**Product:** rotary encoder for the main spindle of a CNC lathe

**Who needs it and why**
- Lathe builders need it for new machines and as a spare. It turns 1:1 with the spindle, and the control counts its pulses for speed, feed per turn and thread starts.

**Volume and cost**
- 6,000 a year
- Parts and labour: €70 or less

**Signals**
- 1,024 pulses and one index pulse a turn, with complements, on RS-422 lines
- A and B a quarter pulse apart, within an eighth of a pulse
- Angular error within a turn: 0.1° or less
- 5 V supply, 200 mA at most

**Duty**
- 5,000 rpm, both directions
- Belt pull 80 N at mid-pulley; occasional thrust 150 N either way
- 20,000 h without regreasing
- Coolant mist and splashes, IP54, 0 to 60 °C

**What it must fit**
- Bracket: 50 H7 register and M5 tapped holes on a 56 mm square. Belt-drive brackets have the register opened out, and the encoder must slide at least 1 mm each way to set the belt.
- Pulley: 15 H7 bore, 5 mm keyway to DIN 6885, hub 20 mm long, near face 5.5 mm in front of the mounting face. It is kept on by a DIN 471 circlip. Hubs of 23 mm or more are clamped by an M5 end screw.
- Machine lead: nine-pin plug with an M18 x 1 nut. Its socket has a 26 mm square flange with M2 screws on a 20 mm square.

**Room and mass**
- 75 mm square at the bracket
- 70 mm from mounting face to belt guard, with plug and lead inside that
- On one side it may reach 60 mm from the axis, with open space beyond
- 500 g or less, because the bracket is a thin plate

**Design reasoning**

## What the belt and the pulses ask for

I rate the encoder above the brief: 100 N radial, 200 N axial and 6,000 rpm. At that speed 1,024 lines give 100 × 1,024 = 102 kHz.

One pulse is 360/1,024 = 0.35°, so the permitted 0.1° is under a third of a pulse. The shaft must run without play while a belt pulls on its overhung end.

Below, z is measured from the mounting face, positive away from the pulley.

## Choices that set the layout

| Question | Option | Result |
|---|---|---|
| Sensing | Magnet on the shaft end, interpolated | Cheap and indifferent to oil, but a typical error of half a degree exceeds a pulse |
| | Glass disc read through a mask | The gap must be near the line pitch, 0.09 mm; too close for ball bearings and stacked parts |
| | **Glass disc read by a phased array** | No mask; a 0.8 mm gap needs no adjustment |
| Bearings | Face to face, centres 9 mm apart | Front bearing carries 100 × 29.5/9 = 328 N |
| | **Centres 16.5 mm apart** | 100 × 37/16.5 = 224 N, with room for a spring between |
| Socket | On the rear face | Board screws reach z = 44.5; with a 2.4 roof and a 14.5 socket that is 61.4, leaving under 9 mm for plug and lead |
| | **On the side** | Reaches 52 mm from the axis; the cover ends at 61 |

## A shaft that neither floats nor rocks

Two sealed 6002 bearings (15 x 32 x 9) fit the pulley's shaft size and are cheap stock parts. The load is taken at z = -17.5, which is 20.5 mm from the front bearing's centre. Bending there is 100 × 20.5 / (π × 15³/32) = 6 MPa, so fits and standard sizes settle the diameter. With a catalogue rating of about 5.5 kN, fatigue life under the belt pull alone is (5,500/224)³ million turns, or about 41,000 h at 6,000 rpm.

On the shaft, a 17 mm collar, both inner rings, a 7.5 mm spacer and a circlip form one stack. The rear outer ring sits against a lip in the body and is bonded there with retaining compound. The bond band is 32 mm across and 4 mm wide, so 200 N gives 200/(π × 32 × 4) = 0.5 MPa. A bore ring in front of the bearing backs the bond.

A wave washer pushes the front outer ring forward with an estimated 35 N and takes out the play. Its force closes through the two bearings and holds nothing to the body. That is why the rear ring needs its bond.

Both outer rings share one 32.01 mm bore, cut from the front in one holding. The 15.005 mm journal presses into the inner rings.

## Truing 1,024 lines

At radius 14.5 the pitch is 2π × 14.5/1,024 = 0.089 mm. The disc's 13 mm bore has 0.1 mm of play each way on the hub's 12.8 mm nose. Centred by that fit alone, it could be wrong by 0.1/14.5 rad = 0.4°. So the disc is laid in wet UV adhesive, trued on the turning shaft to 0.01 mm, and cured. That leaves 0.04°.

The hub seats on a shaft shoulder at z = 27.5. It puts the disc's underside at 38.3, which is 1.3 mm above the lamp. Three 12 mm standoffs put the main board at 41, with the 0.9 mm detector beneath it. The board's 2.7 mm holes let it slide 0.35 mm each way on M2 screws until A, B and index are right.

The optics are turned 20° on the body. Without that, the standoff holes would break into the cover's screw holes.

## Keeping coolant out

The cover's O-ring lies behind the cover screws, so those holes need no seal. A 1.5 mm cord in a (53.6 - 51.2)/2 = 1.2 mm gap is squeezed 20%. Fitted, the ring is 54.2 mm across; with the cover held central it clears the screw holes in the 54.5 bore by 0.15 mm. The socket has its own face O-ring, also squeezed 20%. At the shaft, the bearings' lip seals do the work.

## Making 6,000 a year

| Piece | Material | Process and what it asks |
|---|---|---|
| Body | aluminium 6061-T6 | Forged, turned, milled, drilled; machining stock on the fits |
| Shaft | stainless steel 303 | Turned, milled, ground; undercut where the wheel runs out |
| Inner spacer | steel 11SMnPb30 | Turned, blackened; parallel ends |
| Outer spacer | aluminium 6061-T6 | Turned; parallel ends |
| Hub | aluminium 6061-T6 | Turned, drilled, milled, tumbled; bore and disc seat in one holding |
| Lamp and main boards | FR4 | Etched and populated |
| Cover | aluminium A380 | Die-cast with one slide, bored, milled, drilled, powder-coated; draft on walls, block and port |

The cost aim decides the two blanks. A body cut from a 68 x 68 x 32 block would lose more than half of it as chips. A cover with its socket block, cut from about 67 x 58 x 44, would lose far more. A die-cast body would be cheaper still, but pores could open in the bearing bore.

The mass limit rules out steel for the body: at roughly 60 cm³ it would add about 300 g.

Bought parts are the bearings, rings, wave washer, key, O-rings, screws, washers, standoffs, LED and pad, code disc, detector and socket. The iC-PT3324 detector and its disc are bought as a matched pair.

## Order of assembly

1. Bond the rear bearing against the lip. Add bore ring, outer spacer and wave washer.
2. Press the front bearing onto the shaft and add the inner spacer. Press this set home with a sleeve behind the rear inner ring, then fit the circlip.
3. Screw down the lamp board. Fix the hub against its shoulder; true and cure the disc.
4. Fit standoffs and main board, then align the board with the shaft turning.
5. Fit socket and lead to the cover. Grease the O-ring, plug in the lead, close the cover and press in the key.

## Check against the brief

| Target | Verdict |
|---|---|
| 1,024 pulses and index, RS-422 | Counts met: 1,024 lines and one index line on the disc; the RS-422 line driver is not drawn, and its outputs are to be tested |
| A to B within an eighth of a pulse | To be tested; set by sliding the board |
| 0.1° within a turn | To be tested; disc centring takes 0.04° |
| 200 mA at 5 V | To be tested; budget 0.75 W / 5 V = 150 mA |
| 5,000 rpm | To be tested; designed for 6,000 |
| 80 N pull, 150 N thrust | To be tested, chiefly the bond; rated 100 and 200 N, with 6 MPa in the shaft and 0.5 MPa in the bond |
| 20,000 h | To be tested; fatigue gives 41,000 h, but grease and seals may decide |
| IP54, 0 to 60 °C | IP54 and 60 °C to be tested; 0 °C not met until the bearing bore is opened, as below |
| Bracket, pulley and plug | Met: 49.98 pilot, slots for M5 on 56, keyed 15 g6 end with 20 mm from collar to circlip groove and an M5 end thread, M18 x 1 socket with a 26 mm flange and M2 screws on 20 |
| 1 mm belt slide | Met: 1.5 mm each way |
| 75 mm square; 70 mm deep; 60 mm to one side | Met: 68, 61 and 52; the plug's axis at z = 47.5 leaves it 22.5 mm to the guard |
| 500 g | Met: 445 g |
| €70 | Not costed; stock bearings, forged body and cast cover serve it, but parts and labour must be priced before release |

Trade-offs, and what they leave open:
- The front has no separate shaft seal, and the sliding outer ring is sealed only by grease. If the IP54 test lets coolant in, the body needs a seal in front of the bearing.
- Aluminium shrinks more than the bearing. At the tight end of the bore's tolerance, the front ring may grip near 0 °C and stop following its spring. From 20 °C the fit closes by 32 × 20 × 0.000012 = 0.008 mm, so the bore's lower limit must rise from 32.000 to at least 32.008.
- A rearward push above the preload shifts the shaft by the bearing's play. The brief's 150 N does this, against a preload of 35 N. The signals must be tested under it; should they fail, bearings with less clearance than C3 are needed.
- The bonded bearing makes a worn unit an exchange item.
- Detector sizes and pins must be confirmed against its data sheet before boards are ordered.

design.py (build123d, millimetres) builds the pieces and their assembly, and ends with product, the parts list, where each made piece names the folder of its shop programs. Its other words: bodies: what moves as one, the first standing still; joins: how the copies of a body hold; joints: a tree, each at 0 in the pose drawn; after: joints that move first; flexible: thin and springy; order: each copy with the way it comes from, and how far; show: about six seconds of the product at work; stands: false if it is held, hung or bolted down; mounted: what a wall, door or bench holds; along: threaded on before the wire is fixed; part_of: the larger machine; yearly: how many are made in a year; spec: the ratings, loads, sizes and flows of such a product; harnesses: wires and cables with their ends, holds and runs, cut to length; tolerances: datums, sizes and fits that matter, by piece.

FILE: design.py
from math import cos, pi, radians, sin

from build123d import *

# Round pieces lie along z, the shaft's axis; z = 0 is the mounting face, and the shaft points to -z.

EDGE = 0.5  # broken edges

# Body
FLANGE, FLANGE_T, CORNER_D = 68, 5, 90
SLOT_W, SLOT_L, SLOT_X, SLOT_Y = 6, 17, 23.5, 28  # M5 bolts on a square of 56
PILOT_D, PILOT_H = 49.98, 3  # 50 g6 register in the headstock's bracket
BARREL_D, BARREL_END = 58, 17.5
SPIGOT_D, SPIGOT_END, NECK_D, BODY_END, LIP_D = 54.4, 23.5, 53.5, 29, 28
# O-ring 51 x 1.5, squeezed 20%; on the neck it is small enough to pass the cover's screw holes untouched
SEAL_D, SEAL_CORD, SEAL_GROOVE_D, SEAL_Z, SEAL_W = 51, 1.5, 51.2, 26.3, 2

# Bearings 6002-2RS C3, 15 x 32 x 9: the rear one locates the shaft, the front one is sprung
BEARING_ID, BEARING_OD, BEARING_W = 15, 32, 9
INNER_RING_D, OUTER_RING_D, RING_EDGE = 20.4, 28.2, 0.3
LIP_SEAL_D, LIP_SEAL_T, LIP_SEAL_PLAY = 29, 0.8, 0.06
BALL_D, BALL_CIRCLE, BALL_PLAY = 4.76, 23.5, 0.03
FRONT_Z = -1.5
REAR_Z = 15
LIP_Z = REAR_Z + BEARING_W
JOURNAL_D = 15.005  # k5: the turning rings are pressed on, which takes 4 of their 11 to 25 microns of clearance
SEAT_D = 32.01  # H6: the rear outer ring is bonded in; the front one slides on grease and follows its spring
BOND_D, BOND_W = 32.2, 4  # groove for the retaining compound round the rear bearing
BOND_Z = REAR_Z + (BEARING_W - BOND_W) / 2
RING_T, RING_GROOVE_D, RING_GROOVE_W, RING_ID = 1.2, 33.7, 1.3, 28.4  # DIN 472 for a 32 bore
CLIP_T, CLIP_GROOVE_D, CLIP_GROOVE_W, CLIP_OD = 1, 14.3, 1.1, 18.2  # DIN 471 for a 15 shaft
RING_Z, CLIP_Z = REAR_Z - RING_T, LIP_Z  # each groove's loaded flank may lie 0.1 further from the bearing, never nearer
CLIP_GROOVE_Z = CLIP_Z + CLIP_T - CLIP_GROOVE_W
WAVE_OD, WAVE_ID, WAVE_T, WAVE_FREE, WAVE_GAP = 31.4, 26.5, 0.35, 2.5, 1.5  # 35 N of preload
WAVE_BITE = 0.2  # drawn this far into each seat, not at its free height
SPACER_Z, SPACER_EDGE = FRONT_Z + BEARING_W, 0.2
INNER_SPACER = (18.5, 15.1, REAR_Z - SPACER_Z)  # outside, bore, length
OUTER_SPACER = (31.9, 28.4, RING_Z - SPACER_Z - WAVE_GAP)

# Shaft: 15 g6 end with a DIN 6885 keyway, 5 P9 x 3; a hub 20 long fits between the collar and a circlip at the tip
SHAFT_D, TIP_Z, TIP_GROOVE_Z = 14.99, -28, -26.6
COLLAR_D, COLLAR_Z = 17, -5.5
UNDERCUT_D, UNDERCUT_W = 14.7, 1  # the wheel runs out here, and the bearing seats flat on the collar
KEYWAY_W, KEYWAY_DEPTH, KEYWAY_END = 4.97, 3, -7
KEY_W, KEY_L, KEY_Z, KEY_NOSE, KEY_ANGLE = 5, 15, -25, 2, 160
END_THREAD, END_SINK = (5, 0.8, 10, 13), 6.2  # M5: size, pitch, tapped and drilled depth
STUB_D, STUB_Z, STUB_END, FLAT_R, FLAT_L = 9.98, 27.5, 37, 4.5, 8.5

# Main board on three stock standoffs; its wide holes let the detector be slid onto the track
BOARD_D, BOARD_T, BOARD_HOLE, NOTCH_W, NOTCH_R = 50, 1.6, 2.7, 5, 21.5
POST_R, POST_AF, POST_H, POST_STUD, POST_ANGLES = 21, 4, 12, 4, (60, 180, 300)
BOARD_Z = BODY_END + POST_H
M2, M2_PITCH, M2_CLEAR, M2_SCREW_L, M2_DEPTH, M2_DRILL_DEPTH = 2, 0.4, 2.2, 6, 5, 6.5
WASHER_D, WASHER_T = 5, 0.3  # ISO 7089 M2

# Optics: the phased array iC-PT3324 reads its maker's 33 mm glass disc line by line, with no mask
OPTICS_ANGLE = 20
LINES, BEAM_R = 1024, 14.5
DETECTOR_W, DETECTOR_H = 5, 0.9
AIR_GAP = 0.8  # follows from the shaft's shoulder, the hub and the posts, and is not adjusted
DISC_D, DISC_BORE, DISC_T = 33.2, 13, 1
LINE_W, LINE_L, INDEX_R, INDEX_L, CENTRING_R = pi * BEAM_R / LINES, 1, 13.5, 0.6, 16
CHROME_T = 0.02  # the clear lines in the chrome are drawn this deep
DISC_Z = BOARD_Z - DETECTOR_H - AIR_GAP - DISC_T
HUB_D, HUB_BORE, HUB_L = 18, 10, DISC_Z - STUB_Z  # it seats on the shaft's shoulder
NOSE_D, NOSE_H = 12.8, 0.8  # leaves the disc 0.1 each way, in which it is trued on the turning shaft
GLUE_GROOVE_D, GLUE_GROOVE_W, GLUE_GROOVE_DEPTH = 15, 1, 0.3
GRUB_D, GRUB_L, GRUB_LEVELS = 3, 4, (-3.3, -7.8)  # both set screws bear on the flat

# Lamp in a TO-46 can, on an insulating pad and a small board
LAMP_D, LAMP_RIM_D, LAMP_RIM_T, LAMP_H, LAMP_TAB = 4.7, 5.4, 0.3, 6, 1
LEG_D, LEG_L, LEG_PITCH, LEG_HOLE = 0.45, 3, 2.54, 0.7
LAMP_PAD_D, LAMP_PAD_T = 5.8, 1
LAMP_BOARD_T, LAMP_BOARD_L, LAMP_BOARD_IN, LAMP_WIRES_R = 1, 24, 11, 22.8
LAMP_SCREW_R, LAMP_SCREW_PITCH, LAMP_SCREW_L = 17.5, 17, 5
RELIEF_R, RELIEF_END, RELIEF_W, RELIEF_DEPTH = 16, 21.3, 6, 2  # room under the lamp's legs and wire ends
LAMP_PAD_Z = BODY_END + LAMP_BOARD_T

# Cover, die-cast with its socket block
COVER_END, COVER_R = 61, 2.5
OUTER_DRAFT, BLOCK_DRAFT = 0.5, 1  # straight walls lean to leave the die
COVER_WALL, INNER_DRAFT, CAST_STOCK = 2.4, 1, 0.5
COVER_BORE, SEAL_BORE, COVER_BORE_END, LEAD_IN_L = 54.5, 53.6, 29.5, 1.2  # a slope eases each bore onto its seat
COVER_SCREW, COVER_PITCH, COVER_SCREW_L = 2.5, 0.45, 6
COVER_SCREW_Z, COVER_SCREW_ANGLES = 21.5, (60, 180, 300)
HEAD_D, HEAD_R, HEAD_RIM, COVER_HOLE = 4.7, 28.9, 0.2, 2.9  # ISO 7046 countersunk head
HEAD_END = (COVER_SCREW - HEAD_D) / 2 - HEAD_RIM
COVER_SINK = HEAD_D + BARREL_D - 2 * (HEAD_R - HEAD_RIM)
COVER_TAP_DEPTH, COVER_DRILL_DEPTH = 5.5, 7
CAST_RIM = BARREL_END - CAST_STOCK
COVER_BORES = [(COVER_BORE + EDGE, BARREL_END), (COVER_BORE, BARREL_END + LEAD_IN_L / 2), (COVER_BORE, SPIGOT_END),
               (SEAL_BORE, SPIGOT_END + LEAD_IN_L), (SEAL_BORE, COVER_BORE_END)]
BLOCK_W, BLOCK_R, BLOCK_TOP, BLOCK_DEPTH, BLOCK_Z = 26.5, 2, 37.5, 14, 47.5
PORT_D, PORT_DRAFT = 18.5, 3
PORT_SEAL_D, PORT_SEAL_CORD, PORT_GROOVE_D, PORT_GROOVE_W, PORT_GROOVE_DEPTH = 21, 1, 22, 1.5, 0.8  # O-ring 21 x 1

# Nine-pin socket; the plug of the lathe's lead screws onto its M18 x 1 thread
SOCKET_W, SOCKET_T, SOCKET_R, SOCKET_PITCH = 26, 2, 2, 20
SOCKET_L, SOCKET_NECK_D, SOCKET_THREAD_D, SOCKET_THREAD_L, SOCKET_BORE = 14.5, 16.8, 18, 7, 15.2
PIN_D, PIN_R, PIN_TIP = 1, 3.8, 12.7
SOCKET_KEY_H, SOCKET_KEY_W, SOCKET_EDGE = 0.8, 1.4, 0.3
INSERT_FACE, INSERT_GRIP, SOCKET_BACK, PIN_TAIL = 7.5, 0.06, -3, -6
PINS = [(PIN_R * cos(radians(a)), PIN_R * sin(radians(a))) for a in (22.5 + 45 * k for k in range(8))] + [(0, 0)]

SOCKET_NETS = ["FRAME", "VIN", "GND", "ZN", "Z", "BN", "B", "AN", "A"]  # order of the pins

UP = (Align.CENTER, Align.CENTER, Align.MIN)
DOWN = (Align.CENTER, Align.CENTER, Align.MAX)
SOCKET_FACE = Plane((-BLOCK_TOP, 0, BLOCK_Z), x_dir=(0, 0, 1), z_dir=(-1, 0, 0))
SOCKET_HOLES = [(x * SOCKET_PITCH / 2, y * SOCKET_PITCH / 2) for x in (-1, 1) for y in (-1, 1)]
LAMP_HOLES = [(LAMP_SCREW_R, y * LAMP_SCREW_PITCH / 2) for y in (-1, 1)]


def polar(r, angle):
    return r * cos(radians(angle)), r * sin(radians(angle))


def radial(r, angle, z):
    """A place at radius r whose z points away from the shaft."""
    return Rot(0, 0, angle) * Pos(r, 0, z) * Rot(0, 90, 0)


def turned(profile):
    """The solid of a half section of (diameter, z) points."""
    with BuildPart() as part:
        with BuildSketch(Plane.XZ):
            Polygon(*[(d / 2, z) for d, z in profile], align=None)
        revolve(axis=Axis.Z)
    return part.part


def sleeve(outside, bore, length, c):
    return turned([(bore + 2 * c, 0), (outside - 2 * c, 0), (outside, c), (outside, length - c),
                   (outside - 2 * c, length), (bore + 2 * c, length), (bore, length - c), (bore, c)])


def tapped(d, pitch, depth, drilled):
    """The room of a blind tapped hole that runs down from z = 0."""
    core = d - pitch
    return turned([(0, 0), (d, 0), (d, -depth), (core, -depth), (core, -drilled), (0, -drilled - 0.3 * core)])


def make_body():
    flank = RING_Z + RING_GROOVE_W
    with BuildPart() as body:
        with BuildSketch():
            Rectangle(FLANGE, FLANGE)
            Circle(CORNER_D / 2, mode=Mode.INTERSECT)
            with GridLocations(2 * SLOT_X, 2 * SLOT_Y, 2, 2):
                SlotOverall(SLOT_L, SLOT_W, mode=Mode.SUBTRACT)
        extrude(amount=FLANGE_T)
        chamfer(body.edges().group_by(Axis.Z)[0] + body.faces().sort_by(Axis.Z)[-1].outer_wire().edges(), EDGE)
        add(turned([(0, -PILOT_H), (PILOT_D - EDGE, -PILOT_H), (PILOT_D, EDGE / 2 - PILOT_H), (PILOT_D, FLANGE_T),
                    (BARREL_D, FLANGE_T), (BARREL_D, BARREL_END), (SPIGOT_D, BARREL_END), (SPIGOT_D, SPIGOT_END), (NECK_D, SPIGOT_END + EDGE),
                    (NECK_D, SEAL_Z - SEAL_W / 2), (SEAL_GROOVE_D, SEAL_Z - SEAL_W / 2), (SEAL_GROOVE_D, SEAL_Z + SEAL_W / 2),
                    (NECK_D, SEAL_Z + SEAL_W / 2), (NECK_D, BODY_END - EDGE), (NECK_D - 2 * EDGE, BODY_END), (0, BODY_END)]))
        add(turned([(0, -PILOT_H), (SEAT_D + 3 * EDGE, -PILOT_H), (SEAT_D, 1.5 * EDGE - PILOT_H), (SEAT_D, RING_Z),
                    (RING_GROOVE_D, RING_Z), (RING_GROOVE_D, flank), (SEAT_D, flank),
                    (SEAT_D, BOND_Z), (BOND_D, BOND_Z), (BOND_D, BOND_Z + BOND_W), (SEAT_D, BOND_Z + BOND_W), (SEAT_D, LIP_Z),
                    (LIP_D, LIP_Z), (LIP_D, BODY_END), (0, BODY_END)]), mode=Mode.SUBTRACT)
        with Locations([radial(SPIGOT_D / 2, a, COVER_SCREW_Z) for a in COVER_SCREW_ANGLES]):
            add(tapped(COVER_SCREW, COVER_PITCH, COVER_TAP_DEPTH, COVER_DRILL_DEPTH), mode=Mode.SUBTRACT)
        back = Plane.XY.offset(BODY_END).rotated((0, 0, OPTICS_ANGLE))
        with Locations(back), Locations(LAMP_HOLES + [polar(POST_R, a) for a in POST_ANGLES]):
            add(tapped(M2, M2_PITCH, M2_DEPTH, M2_DRILL_DEPTH), mode=Mode.SUBTRACT)
        with BuildSketch(back):
            SlotCenterPoint((RELIEF_R, 0), (RELIEF_END, 0), RELIEF_W)
        extrude(amount=-RELIEF_DEPTH, mode=Mode.SUBTRACT)
    return body.part


def make_shaft():
    def groove(d, z):
        return [(d, z), (CLIP_GROOVE_D, z), (CLIP_GROOVE_D, z + CLIP_GROOVE_W), (d, z + CLIP_GROOVE_W)]

    with BuildPart() as shaft:
        add(turned([(0, TIP_Z + END_SINK / 2), (END_SINK, TIP_Z), (SHAFT_D - 2 * EDGE, TIP_Z), (SHAFT_D, TIP_Z + EDGE),
                    *groove(SHAFT_D, TIP_GROOVE_Z), (SHAFT_D, COLLAR_Z), (COLLAR_D - EDGE, COLLAR_Z), (COLLAR_D, COLLAR_Z + EDGE / 2),
                    (COLLAR_D, FRONT_Z), (UNDERCUT_D, FRONT_Z), (UNDERCUT_D, FRONT_Z + UNDERCUT_W), (JOURNAL_D, FRONT_Z + UNDERCUT_W),
                    *groove(JOURNAL_D, CLIP_GROOVE_Z), (JOURNAL_D, STUB_Z - EDGE),
                    (JOURNAL_D - 2 * EDGE, STUB_Z), (STUB_D, STUB_Z), (STUB_D, STUB_END - EDGE),
                    (STUB_D - 2 * EDGE, STUB_END), (0, STUB_END)]))
        with Locations(Pos(0, 0, TIP_Z) * Rot(180, 0, 0)):
            add(tapped(*END_THREAD), mode=Mode.SUBTRACT)
        with BuildSketch(Plane.YZ.offset(SHAFT_D / 2 - KEYWAY_DEPTH)), Locations((0, TIP_Z)):
            SlotOverall(2 * (KEYWAY_END - TIP_Z), KEYWAY_W, rotation=90)
        extrude(amount=KEYWAY_DEPTH, mode=Mode.SUBTRACT)
        with Locations((FLAT_R, 0, STUB_END)):
            Box(STUB_D, STUB_D, FLAT_L, align=(Align.MIN, Align.CENTER, Align.MAX), mode=Mode.SUBTRACT)
    return shaft.part


def make_key():
    with BuildPart() as key:
        Box(KEY_W, KEY_W, KEY_L, align=(Align.MIN, Align.CENTER, Align.MIN))
        fillet(key.edges().filter_by(Axis.Y).group_by(Axis.Z)[0].sort_by(Axis.X)[-1], KEY_NOSE)
        chamfer([e for f in key.faces().filter_by(Axis.Y) for e in f.edges()], EDGE / 2)
    return key.part


def make_inner_ring():
    with BuildPart() as ring:
        add(sleeve(INNER_RING_D, BEARING_ID, BEARING_W, RING_EDGE))
        with Locations((0, 0, BEARING_W / 2)):  # raceway
            Torus(BALL_CIRCLE / 2, BALL_D / 2 + BALL_PLAY, mode=Mode.SUBTRACT)
    return ring.part


def make_outer_ring():
    # Balls and cage are drawn as one with it, between the grooves for the seals
    side = [(INNER_RING_D + LIP_SEAL_PLAY, RING_EDGE + LIP_SEAL_T), (LIP_SEAL_D, RING_EDGE + LIP_SEAL_T), (LIP_SEAL_D, RING_EDGE),
            (OUTER_RING_D, RING_EDGE), (OUTER_RING_D, 0), (BEARING_OD - 2 * RING_EDGE, 0), (BEARING_OD, RING_EDGE)]
    with BuildPart() as ring:
        add(turned(side + [(d, BEARING_W - z) for d, z in reversed(side)]))
        with Locations((0, 0, BEARING_W / 2)):
            Torus(BALL_CIRCLE / 2, BALL_D / 2)
    return ring.part


def make_lip_seal():
    return sleeve(LIP_SEAL_D, INNER_RING_D + LIP_SEAL_PLAY, LIP_SEAL_T, LIP_SEAL_T / 8)


def circlip(seat, free, thickness, gap, lug_r):
    # A retaining ring in its groove, with two lugs for the pliers; its tapering band is drawn even
    with BuildPart() as ring:
        with BuildSketch():
            Circle(max(seat, free) / 2)
            Circle(min(seat, free) / 2, mode=Mode.SUBTRACT)
            Rectangle(seat, gap, align=(Align.MIN, Align.CENTER), mode=Mode.SUBTRACT)
            with Locations([(lug_r, y * (gap / 2 + 1.6)) for y in (-1, 1)]):
                Circle(1.6)
                Circle(0.8, mode=Mode.SUBTRACT)
        extrude(amount=thickness)
    return ring.part


def make_shaft_clip():
    return circlip(CLIP_GROOVE_D, CLIP_OD, CLIP_T, gap=2, lug_r=8.6)


def make_bore_ring():
    return circlip(RING_GROOVE_D, RING_ID, RING_T, gap=6, lug_r=13.6)


def make_washer():
    with BuildPart() as washer:
        Cylinder(WASHER_D / 2, WASHER_T, align=UP)
        Hole(M2_CLEAR / 2)
    return washer.part


def make_wave_washer():
    rise = WAVE_GAP + 2 * WAVE_BITE - WAVE_T

    def wave(d):
        return Edge.make_spline([Vector(*polar(d / 2, a), rise * sin(radians(1.5 * a)) ** 2) for a in range(0, 360, 10)], periodic=True)

    with BuildPart() as washer:
        extrude(Face.make_surface_from_curves(wave(WAVE_ID), wave(WAVE_OD)), WAVE_T, dir=(0, 0, 1))
    return washer.part


def make_inner_spacer():
    return sleeve(*INNER_SPACER, SPACER_EDGE)


def make_outer_spacer():
    return sleeve(*OUTER_SPACER, SPACER_EDGE)


def make_hub():
    with BuildPart() as hub:
        add(turned([(HUB_BORE, EDGE - HUB_L), (HUB_BORE + 2 * EDGE, -HUB_L), (HUB_D - 2 * EDGE, -HUB_L), (HUB_D, EDGE - HUB_L),
                    (HUB_D, 0), (NOSE_D, 0), (NOSE_D, NOSE_H), (HUB_BORE, NOSE_H)]))
        with BuildSketch():  # glue groove and its vent
            Circle((GLUE_GROOVE_D + GLUE_GROOVE_W) / 2)
            Circle((GLUE_GROOVE_D - GLUE_GROOVE_W) / 2, mode=Mode.SUBTRACT)
            with Locations((-HUB_D / 2, 0)):
                Rectangle(HUB_D - GLUE_GROOVE_D, GLUE_GROOVE_W)
        extrude(amount=-GLUE_GROOVE_DEPTH, mode=Mode.SUBTRACT)
        with Locations([radial(0, 0, z) for z in GRUB_LEVELS]):
            Cylinder(GRUB_D / 2, HUB_D, align=UP, mode=Mode.SUBTRACT)
    return hub.part


def make_disc():
    # Chrome side up: line track, index line, and the ring by which it is centred; its unused motor tracks are left off
    with BuildPart() as disc:
        Cylinder(DISC_D / 2, DISC_T, align=UP)
        Hole(DISC_BORE / 2)
        with BuildSketch(Plane.XY.offset(DISC_T)):
            Circle(CENTRING_R + LINE_W)
            Circle(CENTRING_R - LINE_W, mode=Mode.SUBTRACT)
            with Locations((INDEX_R, 0)):
                Rectangle(INDEX_L, LINE_W)
        extrude(amount=-CHROME_T, mode=Mode.SUBTRACT)
        with Locations((0, 0, DISC_T)), PolarLocations(BEAM_R, LINES):
            Box(LINE_L, LINE_W, 2 * CHROME_T, mode=Mode.SUBTRACT)
    return disc.part


def make_lamp():
    with BuildPart() as lamp:
        Cylinder(LAMP_D / 2, LAMP_H, align=UP)
        fillet(lamp.edges().sort_by(Axis.Z)[-1], 2)
        with BuildSketch():  # rim and index tab
            Circle(LAMP_RIM_D / 2)
            Rectangle(LAMP_RIM_D / 2 + LAMP_TAB, LAMP_TAB, rotation=45, align=(Align.MIN, Align.CENTER))
        extrude(amount=LAMP_RIM_T)
        with GridLocations(0, LEG_PITCH, 1, 2):
            Cylinder(LEG_D / 2, LEG_L, align=DOWN)
    return lamp.part


def make_lamp_pad():
    with BuildPart() as pad:
        Cylinder(LAMP_PAD_D / 2, LAMP_PAD_T, align=UP)
        with GridLocations(0, LEG_PITCH, 1, 2):
            Hole(LEG_HOLE / 2)
    return pad.part


def make_lamp_board():
    with BuildPart() as board:
        with BuildSketch():
            with Locations((LAMP_BOARD_IN, 0)):
                Rectangle(BOARD_D, LAMP_BOARD_L, align=(Align.MIN, Align.CENTER))
            Circle(BOARD_D / 2, mode=Mode.INTERSECT)
            with Locations(LAMP_HOLES):
                Circle(M2_CLEAR / 2, mode=Mode.SUBTRACT)
            with Locations((BEAM_R, 0)), GridLocations(0, LEG_PITCH, 1, 2):
                Circle(LEG_HOLE / 2, mode=Mode.SUBTRACT)
        extrude(amount=LAMP_BOARD_T)
    return board.part


def make_main_board():
    with BuildPart() as board:
        with BuildSketch():
            Circle(BOARD_D / 2)
            with Locations([polar(POST_R, a) for a in POST_ANGLES]):
                Circle(BOARD_HOLE / 2, mode=Mode.SUBTRACT)
            with Locations((BOARD_D / 2, 0)):  # the lamp's wires pass here
                RectangleRounded(BOARD_D - 2 * NOTCH_R, NOTCH_W, 1, mode=Mode.SUBTRACT)
        extrude(amount=BOARD_T)
    return board.part


def make_detector():
    with BuildPart() as detector:
        Box(DETECTOR_W, DETECTOR_W, DETECTOR_H, align=DOWN)
    return detector.part


def make_post():
    with BuildPart() as post:
        with BuildSketch():
            RegularPolygon(POST_AF / 2, 6, major_radius=False)
        extrude(amount=POST_H)
        Cylinder(M2 / 2, POST_STUD, align=DOWN)
        with Locations((0, 0, POST_H)):
            add(tapped(M2, M2_PITCH, M2_DEPTH, M2_DRILL_DEPTH), mode=Mode.SUBTRACT)
    return post.part


def cover_room():
    with BuildPart() as room:
        with BuildSketch(Plane.XY.offset(CAST_RIM)):
            Circle(BARREL_D / 2 - COVER_WALL)
        extrude(amount=COVER_END - COVER_WALL - CAST_RIM, taper=INNER_DRAFT)
        fillet(room.edges().sort_by(Axis.Z)[-1], COVER_R / 2)
    return room.part


def cover_casting():
    with BuildPart() as block:
        with BuildSketch(SOCKET_FACE):
            Rectangle(BLOCK_W, BLOCK_W)
        extrude(amount=-BLOCK_DEPTH, taper=-BLOCK_DRAFT)
        fillet(block.edges().group_by(Axis.X)[1], BLOCK_R)
    with BuildPart() as cover:
        with BuildSketch(Plane.XY.offset(CAST_RIM)):
            Circle(BARREL_D / 2)
        extrude(amount=COVER_END - CAST_RIM, taper=OUTER_DRAFT)
        fillet(cover.edges().sort_by(Axis.Z)[-1], COVER_R)
        add(block.part)
        fillet(cover.edges(Select.NEW), EDGE)
        add(cover_room(), mode=Mode.SUBTRACT)
        extrude(cover.faces().sort_by(Axis.X)[0], CAST_STOCK)  # milled off again for the socket's seal
        with BuildSketch(SOCKET_FACE.offset(CAST_STOCK)):
            Circle(PORT_D / 2)
        extrude(amount=-BLOCK_DEPTH - CAST_STOCK, taper=PORT_DRAFT, mode=Mode.SUBTRACT)
    return cover.part


def make_cover():
    with BuildPart() as cover:
        add(cover_casting())
        split(bisect_by=SOCKET_FACE, keep=Keep.BOTTOM)
        add(turned([(0, CAST_RIM), (BARREL_D + 2 * EDGE, CAST_RIM), (BARREL_D + 2 * EDGE, BARREL_END + 2 * EDGE),
                    (BARREL_D - 2 * EDGE, BARREL_END), *COVER_BORES, (0, COVER_BORE_END)]), mode=Mode.SUBTRACT)
        with Locations([radial(BARREL_D / 2, a, COVER_SCREW_Z) for a in COVER_SCREW_ANGLES]):
            CounterSinkHole(COVER_HOLE / 2, COVER_SINK / 2, 2 * COVER_WALL, 90)
        with Locations(SOCKET_FACE), Locations(SOCKET_HOLES):
            add(tapped(M2, M2_PITCH, M2_DEPTH, M2_DRILL_DEPTH), mode=Mode.SUBTRACT)
        with BuildSketch(SOCKET_FACE):
            Circle((PORT_GROOVE_D + PORT_GROOVE_W) / 2)
            Circle((PORT_GROOVE_D - PORT_GROOVE_W) / 2, mode=Mode.SUBTRACT)
        extrude(amount=-PORT_GROOVE_DEPTH, mode=Mode.SUBTRACT)
    return cover.part


def make_socket_shell():
    thread, crest = SOCKET_L - SOCKET_THREAD_L, SOCKET_THREAD_D / 2 + 0.05
    with BuildPart() as turn:
        with BuildSketch(Plane.XZ):
            Polygon((crest, -0.44), (crest, 0.44), (crest - 0.55, 0.12), (crest - 0.55, -0.12), align=None)
        sweep(path=Edge.make_helix(1, 1, crest), is_frenet=True)
    with BuildPart() as shell:
        with BuildSketch():
            RectangleRounded(SOCKET_W, SOCKET_W, SOCKET_R)
            with Locations(SOCKET_HOLES):
                Circle(M2_CLEAR / 2, mode=Mode.SUBTRACT)
        extrude(amount=SOCKET_T)
        chamfer(shell.faces().sort_by(Axis.Z)[-1].outer_wire().edges(), SOCKET_EDGE)
        add(turned([(0, SOCKET_BACK), (SOCKET_NECK_D, SOCKET_BACK), (SOCKET_NECK_D, thread), (SOCKET_THREAD_D, thread + EDGE),
                    (SOCKET_THREAD_D, SOCKET_L - EDGE), (SOCKET_NECK_D, SOCKET_L), (0, SOCKET_L)]))
        for k in range(1, SOCKET_THREAD_L + 1):  # it runs out on a plain band
            add(Pos(0, 0, thread + k) * turn.part, mode=Mode.SUBTRACT)
        Hole(SOCKET_BORE / 2)
        with Locations((SOCKET_BORE / 2, 0, INSERT_FACE)):  # polarising key
            Box(2 * SOCKET_KEY_H, SOCKET_KEY_W, SOCKET_L - INSERT_FACE - EDGE, align=UP)
    return shell.part


def make_socket_insert():
    with BuildPart() as insert:
        with BuildSketch(Plane.XY.offset(SOCKET_BACK)):
            Circle((SOCKET_BORE + INSERT_GRIP) / 2)
            with Locations(PINS):
                Circle((PIN_D - INSERT_GRIP) / 2, mode=Mode.SUBTRACT)
        extrude(amount=INSERT_FACE - SOCKET_BACK)
    return insert.part


def make_socket_pin():
    with BuildPart() as pin:
        with Locations((0, 0, PIN_TAIL)):
            Cylinder(PIN_D / 2, PIN_TIP - PIN_TAIL, align=UP)
        fillet(pin.edges().sort_by(Axis.Z)[-1], 0.4)
    return pin.part


def make_o_ring(bore, cord):
    with BuildPart() as ring:
        Torus((bore + cord) / 2, cord / 2)
    return ring.part


def cross_recess(width, top):
    with BuildPart() as cross:
        with Locations((0, 0, top)):
            Box(width, width / 5, width, align=DOWN)
            Box(width / 5, width, width, align=DOWN)
        add(turned([(0, top), (width, top), (width / 3, top - width / 2), (0, top - width / 2)]), mode=Mode.INTERSECT)
    return cross.part


def make_pan_screw(length):
    with BuildPart() as screw:
        Cylinder(M2, 0.8 * M2, align=UP)
        fillet(screw.edges().sort_by(Axis.Z)[-1], 0.9)
        Cylinder(M2 / 2, length, align=DOWN)
        add(cross_recess(2.2, 0.8 * M2), mode=Mode.SUBTRACT)
    return screw.part


def make_cover_screw():
    with BuildPart() as screw:
        add(turned([(0, 0), (HEAD_D, 0), (HEAD_D, -HEAD_RIM), (COVER_SCREW, HEAD_END),
                    (COVER_SCREW, -COVER_SCREW_L), (0, -COVER_SCREW_L)]))
        add(cross_recess(2.9, 0), mode=Mode.SUBTRACT)
    return screw.part


def make_set_screw():
    with BuildPart() as screw:
        Cylinder(GRUB_D / 2, GRUB_L, align=DOWN)
        chamfer(screw.edges().sort_by(Axis.Z)[0], 0.35)
        with BuildSketch():
            RegularPolygon(0.75, 6, major_radius=False)
        extrude(amount=-2, mode=Mode.SUBTRACT)
    return screw.part


AXLE = Pos(0, 0, FLANGE / 2) * Location(Plane.YZ)
ROTOR = AXLE * Rot(0, 0, KEY_ANGLE)
OPTICS = AXLE * Rot(0, 0, OPTICS_ANGLE)
SOCKET = AXLE * Location(SOCKET_FACE)

if __name__ == "__main__":
    inner_ring, outer_ring, lip_seal = make_inner_ring(), make_outer_ring(), make_lip_seal()
    post, pin, set_screw, cover_screw = make_post(), make_socket_pin(), make_set_screw(), make_cover_screw()
    pan_screw, lamp_screw, washer = make_pan_screw(M2_SCREW_L), make_pan_screw(LAMP_SCREW_L), make_washer()
    assembly = Compound(children=[
        AXLE * make_body(),  # Body-1
        ROTOR * make_shaft(),  # Shaft-1
        ROTOR * Pos(SHAFT_D / 2 - KEYWAY_DEPTH, 0, KEY_Z) * make_key(),  # Key-1
        *[AXLE * Pos(0, 0, z) * inner_ring for z in (FRONT_Z, REAR_Z)],  # Bearing inner ring
        *[AXLE * Pos(0, 0, z) * outer_ring for z in (FRONT_Z, REAR_Z)],  # Bearing outer ring
        *[AXLE * Pos(0, 0, z + s) * lip_seal for z in (FRONT_Z, REAR_Z) for s in (RING_EDGE, BEARING_W - RING_EDGE - LIP_SEAL_T)],  # Bearing seal
        AXLE * Pos(0, 0, SPACER_Z) * make_inner_spacer(),  # Inner spacer-1
        AXLE * Pos(0, 0, SPACER_Z + WAVE_GAP) * make_outer_spacer(),  # Outer spacer-1
        AXLE * Pos(0, 0, SPACER_Z - WAVE_BITE) * make_wave_washer(),  # Wave washer-1
        AXLE * Pos(0, 0, RING_Z) * make_bore_ring(),  # Bore ring-1
        ROTOR * Pos(0, 0, CLIP_Z) * make_shaft_clip(),  # Shaft circlip-1
        ROTOR * Pos(0, 0, DISC_Z) * make_hub(),  # Hub-1
        *[ROTOR * radial(FLAT_R + GRUB_L, 0, DISC_Z + z) * set_screw for z in GRUB_LEVELS],  # Set screw
        ROTOR * Pos(0, 0, DISC_Z) * make_disc(),  # Code disc-1
        OPTICS * Pos(0, 0, BODY_END) * make_lamp_board(),  # Lamp board-1
        OPTICS * Pos(BEAM_R, 0, LAMP_PAD_Z) * make_lamp_pad(),  # Lamp pad-1
        OPTICS * Pos(BEAM_R, 0, LAMP_PAD_Z + LAMP_PAD_T) * make_lamp(),  # Lamp-1
        *[OPTICS * Pos(x, y, LAMP_PAD_Z) * washer for x, y in LAMP_HOLES],  # Lamp washer
        *[OPTICS * Pos(x, y, LAMP_PAD_Z + WASHER_T) * lamp_screw for x, y in LAMP_HOLES],  # Lamp screw
        *[OPTICS * Rot(0, 0, a) * Pos(POST_R, 0, BODY_END) * Rot(0, 0, 30) * post for a in POST_ANGLES],  # Post
        OPTICS * Pos(0, 0, BOARD_Z) * make_main_board(),  # Main board-1
        OPTICS * Pos(BEAM_R, 0, BOARD_Z) * make_detector(),  # Detector-1
        *[OPTICS * Pos(*polar(POST_R, a), BOARD_Z + BOARD_T) * washer for a in POST_ANGLES],  # Board washer
        *[OPTICS * Pos(*polar(POST_R, a), BOARD_Z + BOARD_T + WASHER_T) * pan_screw for a in POST_ANGLES],  # Board screw
        AXLE * Pos(0, 0, SEAL_Z) * make_o_ring(SEAL_D, SEAL_CORD),  # Cover O-ring-1
        AXLE * make_cover(),  # Cover-1
        *[AXLE * radial(HEAD_R, a, COVER_SCREW_Z) * Rot(0, 0, 45) * cover_screw for a in COVER_SCREW_ANGLES],  # Cover screw
        SOCKET * Pos(0, 0, -PORT_GROOVE_DEPTH / 2) * make_o_ring(PORT_SEAL_D, PORT_SEAL_CORD),  # Socket O-ring-1
        SOCKET * make_socket_shell(),  # Socket shell-1
        SOCKET * make_socket_insert(),  # Socket insert-1
        *[SOCKET * Pos(x, y) * pin for x, y in PINS],  # Socket pin
        *[SOCKET * Pos(x, y, SOCKET_T) * pan_screw for x, y in SOCKET_HOLES],  # Socket screw
    ])


def at(place, *point):
    return [round(v, 2) for v in (place * Pos(*point)).position]


def copies(name, count):
    return [f"{name}-{k + 1}" for k in range(count)]


def made(name, material, finish):
    return {name: {"folder": name.lower().replace(" ", "_"), "material": material, "finish": finish}}


def thread(male, d, pitch, start, end):
    return [{"male": male, "d": d, "pitch": pitch, "from": [0, 0, start], "to": [0, 0, end]}]


FRONT, REAR, SIDE = [-1, 0, 0], [1, 0, 0], [0, -1, 0]
WIRE_COLOURS = ["grey", "red", "black", "orange", "yellow", "violet", "white", "brown", "green"]
BEARING = {"bought": "BEARING 6002", "clearance": "C3", "finish": "steel"}
SOCKET_NAME = "circular flange socket M18x1, 9 pins, 5 A"


def outward(place, angle):
    return [round(v, 4) for v in Plane(place * radial(0, angle, 0)).z_dir]


def sealed_bearing(name, k):
    return {"group": name, "steps": [{"put": [f"Bearing outer ring-{k}", f"Bearing inner ring-{k}"]},
                                     {"put": [f"Bearing seal-{2 * k - 1}"], "from": FRONT, "travel": 3},
                                     {"put": [f"Bearing seal-{2 * k}"], "from": REAR, "travel": 3}]}


product = {
    "name": "Lathe spindle rotary encoder",
    "yearly": 6000,
    "part_of": "CNC lathe",
    "stands": False,
    "mounted": ["Body-1"],
    "pieces": {
        **made("Body", "aluminium 6061-T6", "aluminium"),
        **made("Shaft", "stainless steel 303", "stainless steel"),
        **made("Inner spacer", "free-cutting steel 11SMnPb30", "blackened steel"),
        **made("Outer spacer", "aluminium 6061-T6", "aluminium"),
        **made("Hub", "aluminium 6061-T6", "aluminium"),
        **made("Lamp board", "FR4", "green plastic"),
        **made("Main board", "FR4", "green plastic"),
        **made("Cover", "aluminium A380", "#14161c paint"),
        "Key": {"bought": "parallel key 5x5x15 of DIN 6885 section, one end rounded", "material": "steel C45", "finish": "steel"},
        "Bearing inner ring": BEARING,
        "Bearing outer ring": BEARING,
        "Bearing seal": {"bought": "2RS lip seal, comes in the 6002", "material": "rubber NBR", "finish": "black rubber"},
        "Wave washer": {"bought": f"wave spring washer {WAVE_OD}x{WAVE_ID}x{WAVE_T}, free height {WAVE_FREE}",
                        "material": "spring steel", "finish": "blackened steel", "flexible": True},
        "Bore ring": {"bought": "circlip DIN 472 32x1.2", "material": "spring steel", "finish": "blackened steel", "flexible": True},
        "Shaft circlip": {"bought": "circlip DIN 471 15x1", "material": "spring steel", "finish": "blackened steel", "flexible": True},
        "Set screw": {"bought": "ISO4026 M3x4", "finish": "blackened steel"},
        "Code disc": {"bought": f"chrome-on-glass code disc for iC-PT3324, {LINES} lines and index, {DISC_D} x {DISC_BORE} x {DISC_T}",
                      "material": "glass", "finish": "clear"},
        "Detector": {"bought": "phased-array optical encoder sensor iC-PT3324, oQFN32 5x5, 5 V", "finish": "black plastic", "grams": 0.1},
        "Lamp": {"bought": "infrared LED iC-TL85, 850 nm 100 mA, TO-46 with collimating lens", "finish": "nickel", "grams": 0.3},
        "Lamp pad": {"bought": "insulating mounting pad for TO-18 and TO-46", "material": "PA6", "finish": "white plastic"},
        "Lamp washer": {"bought": "ISO7089 M2"},
        "Lamp screw": {"bought": "ISO7045 M2x5"},
        "Post": {"bought": f"hexagon standoff M2 x {POST_H}, male-female", "material": "brass C360", "finish": "brass",
                 "threads": thread(True, M2, M2_PITCH, 0, -POST_STUD) + thread(False, M2, M2_PITCH, POST_H, POST_H - M2_DEPTH)},
        "Board washer": {"bought": "ISO7089 M2"},
        "Board screw": {"bought": "ISO7045 M2x6"},
        "Socket screw": {"bought": "ISO7045 M2x6", "finish": "nickel"},
        "Cover screw": {"bought": "countersunk cross-recess screw ISO 7046 M2.5x6", "material": "steel", "finish": "blackened steel",
                        "threads": thread(True, COVER_SCREW, COVER_PITCH, HEAD_END, -COVER_SCREW_L)},
        "Cover O-ring": {"bought": "ORING 51x1.5", "material": "rubber NBR", "finish": "black rubber"},
        "Socket O-ring": {"bought": "ORING 21x1", "material": "rubber NBR", "finish": "black rubber"},
        "Socket shell": {"bought": SOCKET_NAME, "material": "zinc", "finish": "nickel",
                         "threads": thread(True, SOCKET_THREAD_D, 1, SOCKET_L - SOCKET_THREAD_L, SOCKET_L)},
        "Socket insert": {"bought": SOCKET_NAME, "material": "PBT-GF30", "finish": "black plastic"},
        "Socket pin": {"bought": SOCKET_NAME, "material": "brass C360", "finish": "nickel"},
    },
    "bodies": {
        "frame": ["Body-1"],
        "rotor": ["Shaft-1", "Key-1", "Inner spacer-1", "Shaft circlip-1", "Hub-1", "Code disc-1",
                  *copies("Bearing inner ring", 2), *copies("Set screw", 2)],
    },
    "joins": [
        ["Key-1", "Shaft-1", "press"],
        *[[ring, "Shaft-1", "press"] for ring in copies("Bearing inner ring", 2)],
        ["Bearing outer ring-2", "Body-1", "glue"],  # anaerobic retaining compound, so the disc neither floats nor rocks
        ["Bore ring-1", "Body-1", "snap"],
        ["Shaft circlip-1", "Shaft-1", "snap"],
        ["Code disc-1", "Hub-1", "glue"],
        ["Lamp-1", "Lamp board-1", "solder"],
        ["Detector-1", "Main board-1", "solder"],
        # Bearings and socket come with these joins made by their suppliers
        *[[seal, f"Bearing outer ring-{k // 2 + 1}", "snap"] for k, seal in enumerate(copies("Bearing seal", 4))],
        ["Socket insert-1", "Socket shell-1", "press"],
        *[[pin, "Socket insert-1", "press"] for pin in copies("Socket pin", len(PINS))],
    ],
    "joints": [{"name": "spindle", "type": "hinge", "on": "frame", "moves": "rotor", "at": at(AXLE, 0, 0, 0), "axis": REAR}],
    "order": [  # every screw and post takes removable thread lock; M2 is tightened to 0.1 N m
        {"put": ["Body-1"]},
        sealed_bearing("rear bearing", 2),
        # The compound goes into its groove only, and cures at 40 C while the outer ring is held against the lip
        {"put": ["@rear bearing"], "from": FRONT, "travel": 30},
        {"put": ["Bore ring-1"], "from": FRONT, "travel": 20},
        {"put": ["Outer spacer-1"], "from": FRONT, "travel": 20},
        {"put": ["Wave washer-1"], "from": FRONT, "travel": 15},
        {"group": "spindle", "steps": [
            {"put": ["Shaft-1"]},
            sealed_bearing("front bearing", 1),
            {"put": ["@front bearing"], "from": REAR, "travel": 42},
            {"put": ["Inner spacer-1"], "from": REAR, "travel": 30}]},
        {"put": ["@spindle"], "from": FRONT, "travel": 42},  # a sleeve through the lip backs the rear inner ring, so the balls take no load
        {"put": ["Shaft circlip-1"], "from": REAR, "travel": 15},
        {"group": "lamp", "steps": [{"put": ["Lamp board-1"]}, {"put": ["Lamp pad-1"], "from": REAR, "travel": 5},
                                    {"put": ["Lamp-1"], "from": REAR, "travel": 5}]},
        {"put": ["@lamp"], "from": REAR, "travel": 12},
        {"put": copies("Lamp washer", 2), "from": REAR, "travel": 10},
        {"put": copies("Lamp screw", 2), "from": REAR, "travel": 15},
        {"put": ["Hub-1"], "from": REAR, "travel": 12},  # held against the shoulder while its screws are tightened
        {"put": copies("Set screw", 2), "from": outward(ROTOR, 0), "travel": 30},
        # Centring: the disc is laid on wet UV adhesive, the shaft is turned under a microscope, and the rim is nudged until
        # the centring ring runs true within 0.01; only then is the adhesive cured, through the glass
        {"put": ["Code disc-1"], "from": REAR, "travel": 5},
        {"put": copies("Post", 3), "from": REAR, "travel": 15},
        {"group": "board", "steps": [{"put": ["Main board-1"]}, {"put": ["Detector-1"], "from": FRONT, "travel": 5}]},
        {"put": ["@board"], "from": REAR, "travel": 10},
        {"put": copies("Board washer", 3), "from": REAR, "travel": 10},
        # Alignment: with the lamp lit and the shaft turning, the board is slid under its slack screws, 0.35 each way,
        # until A and B stand 90 degrees apart and Z is clean; then the screws are tightened from above
        {"put": copies("Board screw", 3), "from": REAR, "travel": 15},
        {"put": ["Cover O-ring-1"], "from": REAR, "travel": 25},  # with silicone grease
        {"group": "cover", "steps": [
            {"put": ["Cover-1"]},
            {"put": ["Socket O-ring-1"], "from": SIDE, "travel": 5},
            {"group": "socket", "steps": [{"put": ["Socket shell-1", "Socket insert-1", *copies("Socket pin", len(PINS))]}]},
            {"put": ["@socket"], "from": SIDE, "travel": 10},  # its lead is soldered and tested on the bench, and goes in plug first
            {"put": copies("Socket screw", 4), "from": SIDE, "travel": 20}]},
        {"put": ["@cover"], "from": REAR, "travel": 35},  # the lead is plugged in while the cover is held off
        *[{"put": [screw], "from": outward(AXLE, a), "travel": 10} for screw, a in zip(copies("Cover screw", 3), COVER_SCREW_ANGLES)],
        {"put": ["Key-1"], "from": outward(ROTOR, 0), "travel": 8},
    ],
    "harnesses": [
        {"name": "Lamp lead", "after": "Lamp-1",
         "ends": {"lamp": {"board": "Lamp board-1", "ref": "J1", "out": REAR}, "main": {"board": "Main board-1", "ref": "J2", "after": "@board"}},
         "holds": {"notch": {"by": "glue", "on": "Main board-1", "after": "Board screw-3",
                             "at": at(OPTICS, NOTCH_R + 1, 0, BOARD_Z + BOARD_T / 2), "along": REAR}},
         "runs": [["lamp", 11, "notch", 30, at(OPTICS, LAMP_WIRES_R, 0, BOARD_Z + 8), at(OPTICS, 18, -5, BOARD_Z + 13), "main"]],
         "wires": [["GND", "lamp.1", "main.1", "AWG28 black", 0.02], ["LAMP", "lamp.2", "main.2", "AWG28 red", 0.02]]},
        # The sleeved bundle is glued into the cover, so the solder joints take no pull; the short sleeve on each is not drawn
        {"name": "Socket lead", "after": "Socket insert-1",
         "ends": {"main": {"board": "Main board-1", "ref": "J1"},
                  "socket": {"on": "Socket insert-1", "by": "solder", "at": at(SOCKET, 0, 0, PIN_TAIL), "out": [0, 1, 0],
                             "pins": {str(k + 1): at(SOCKET, x, y, PIN_TAIL) for k, (x, y) in enumerate(PINS)}}},
         "holds": {"relief": {"by": "glue", "on": "Cover-1", "after": "Socket screw-4",
                              "at": at(AXLE, -11, 11, COVER_END - COVER_WALL - 2), "along": outward(AXLE, 45)}},
         "runs": [{"via": ["socket", 28, "relief"], "cover": "shrink"},
                  ["relief", 72, *[at(AXLE, x, y, BLOCK_Z + 7) for x, y in ((1, 21), (13, 17), (14, 7), (2, 1))], "main"]],
         "wires": [[net, f"main.{k + 1}", f"socket.{k + 1}", f"AWG28 {colour}", 0.15 if net in ("VIN", "GND") else 0.03]
                   for k, (net, colour) in enumerate(zip(SOCKET_NETS, WIRE_COLOURS))]},
    ],
    "tolerances": {  # the bearing fits, H6 and k5, about the sizes as drawn
        "Body": {"features": [{"at": [SEAT_D / 2, 0, z], "size": [-0.01, 0.006], "ra": 0.8} for z in (SPACER_Z, BOND_Z - 1, LIP_Z - 1)]},
        "Shaft": {"features": [{"at": [JOURNAL_D / 2, 0, REAR_Z], "size": [-0.004, 0.004], "ra": 0.4}]},
    },
    "spec": {
        "size": [COVER_END - TIP_Z, FLANGE / 2 + BLOCK_TOP + SOCKET_L, FLANGE], "grams": 445, "volts": 5, "watts": 0.75, "ip": 54,
        "pulses_per_turn": LINES, "rpm": 6000,
        "mates": [["Body-1", "holes 56"], ["Body-1", "spigot 50"], ["Shaft-1", "keyed shaft 15"], ["Shaft-1", "M5"], ["Socket shell-1", "M18x1"],
                  ["Body-1", "housing seat 6002"], ["Shaft-1", "shaft seat 6002"]],
        "loads": [{"on": "Shaft-1", "newtons": 100, "way": [0, 0, -1], "at": at(AXLE, 0, 0, KEY_Z + KEY_L / 2)},
                  *[{"on": "Shaft-1", "newtons": 200, "way": way, "at": at(AXLE, 0, 0, TIP_Z)} for way in (FRONT, REAR)],
                  {"joint": "spindle", "newton_metres": 0.05}],
    },
    "show": [{"move": {"spindle": 720}, "seconds": 4, "steady": True}, {"move": {"spindle": 360}, "seconds": 2, "steady": True}],
}
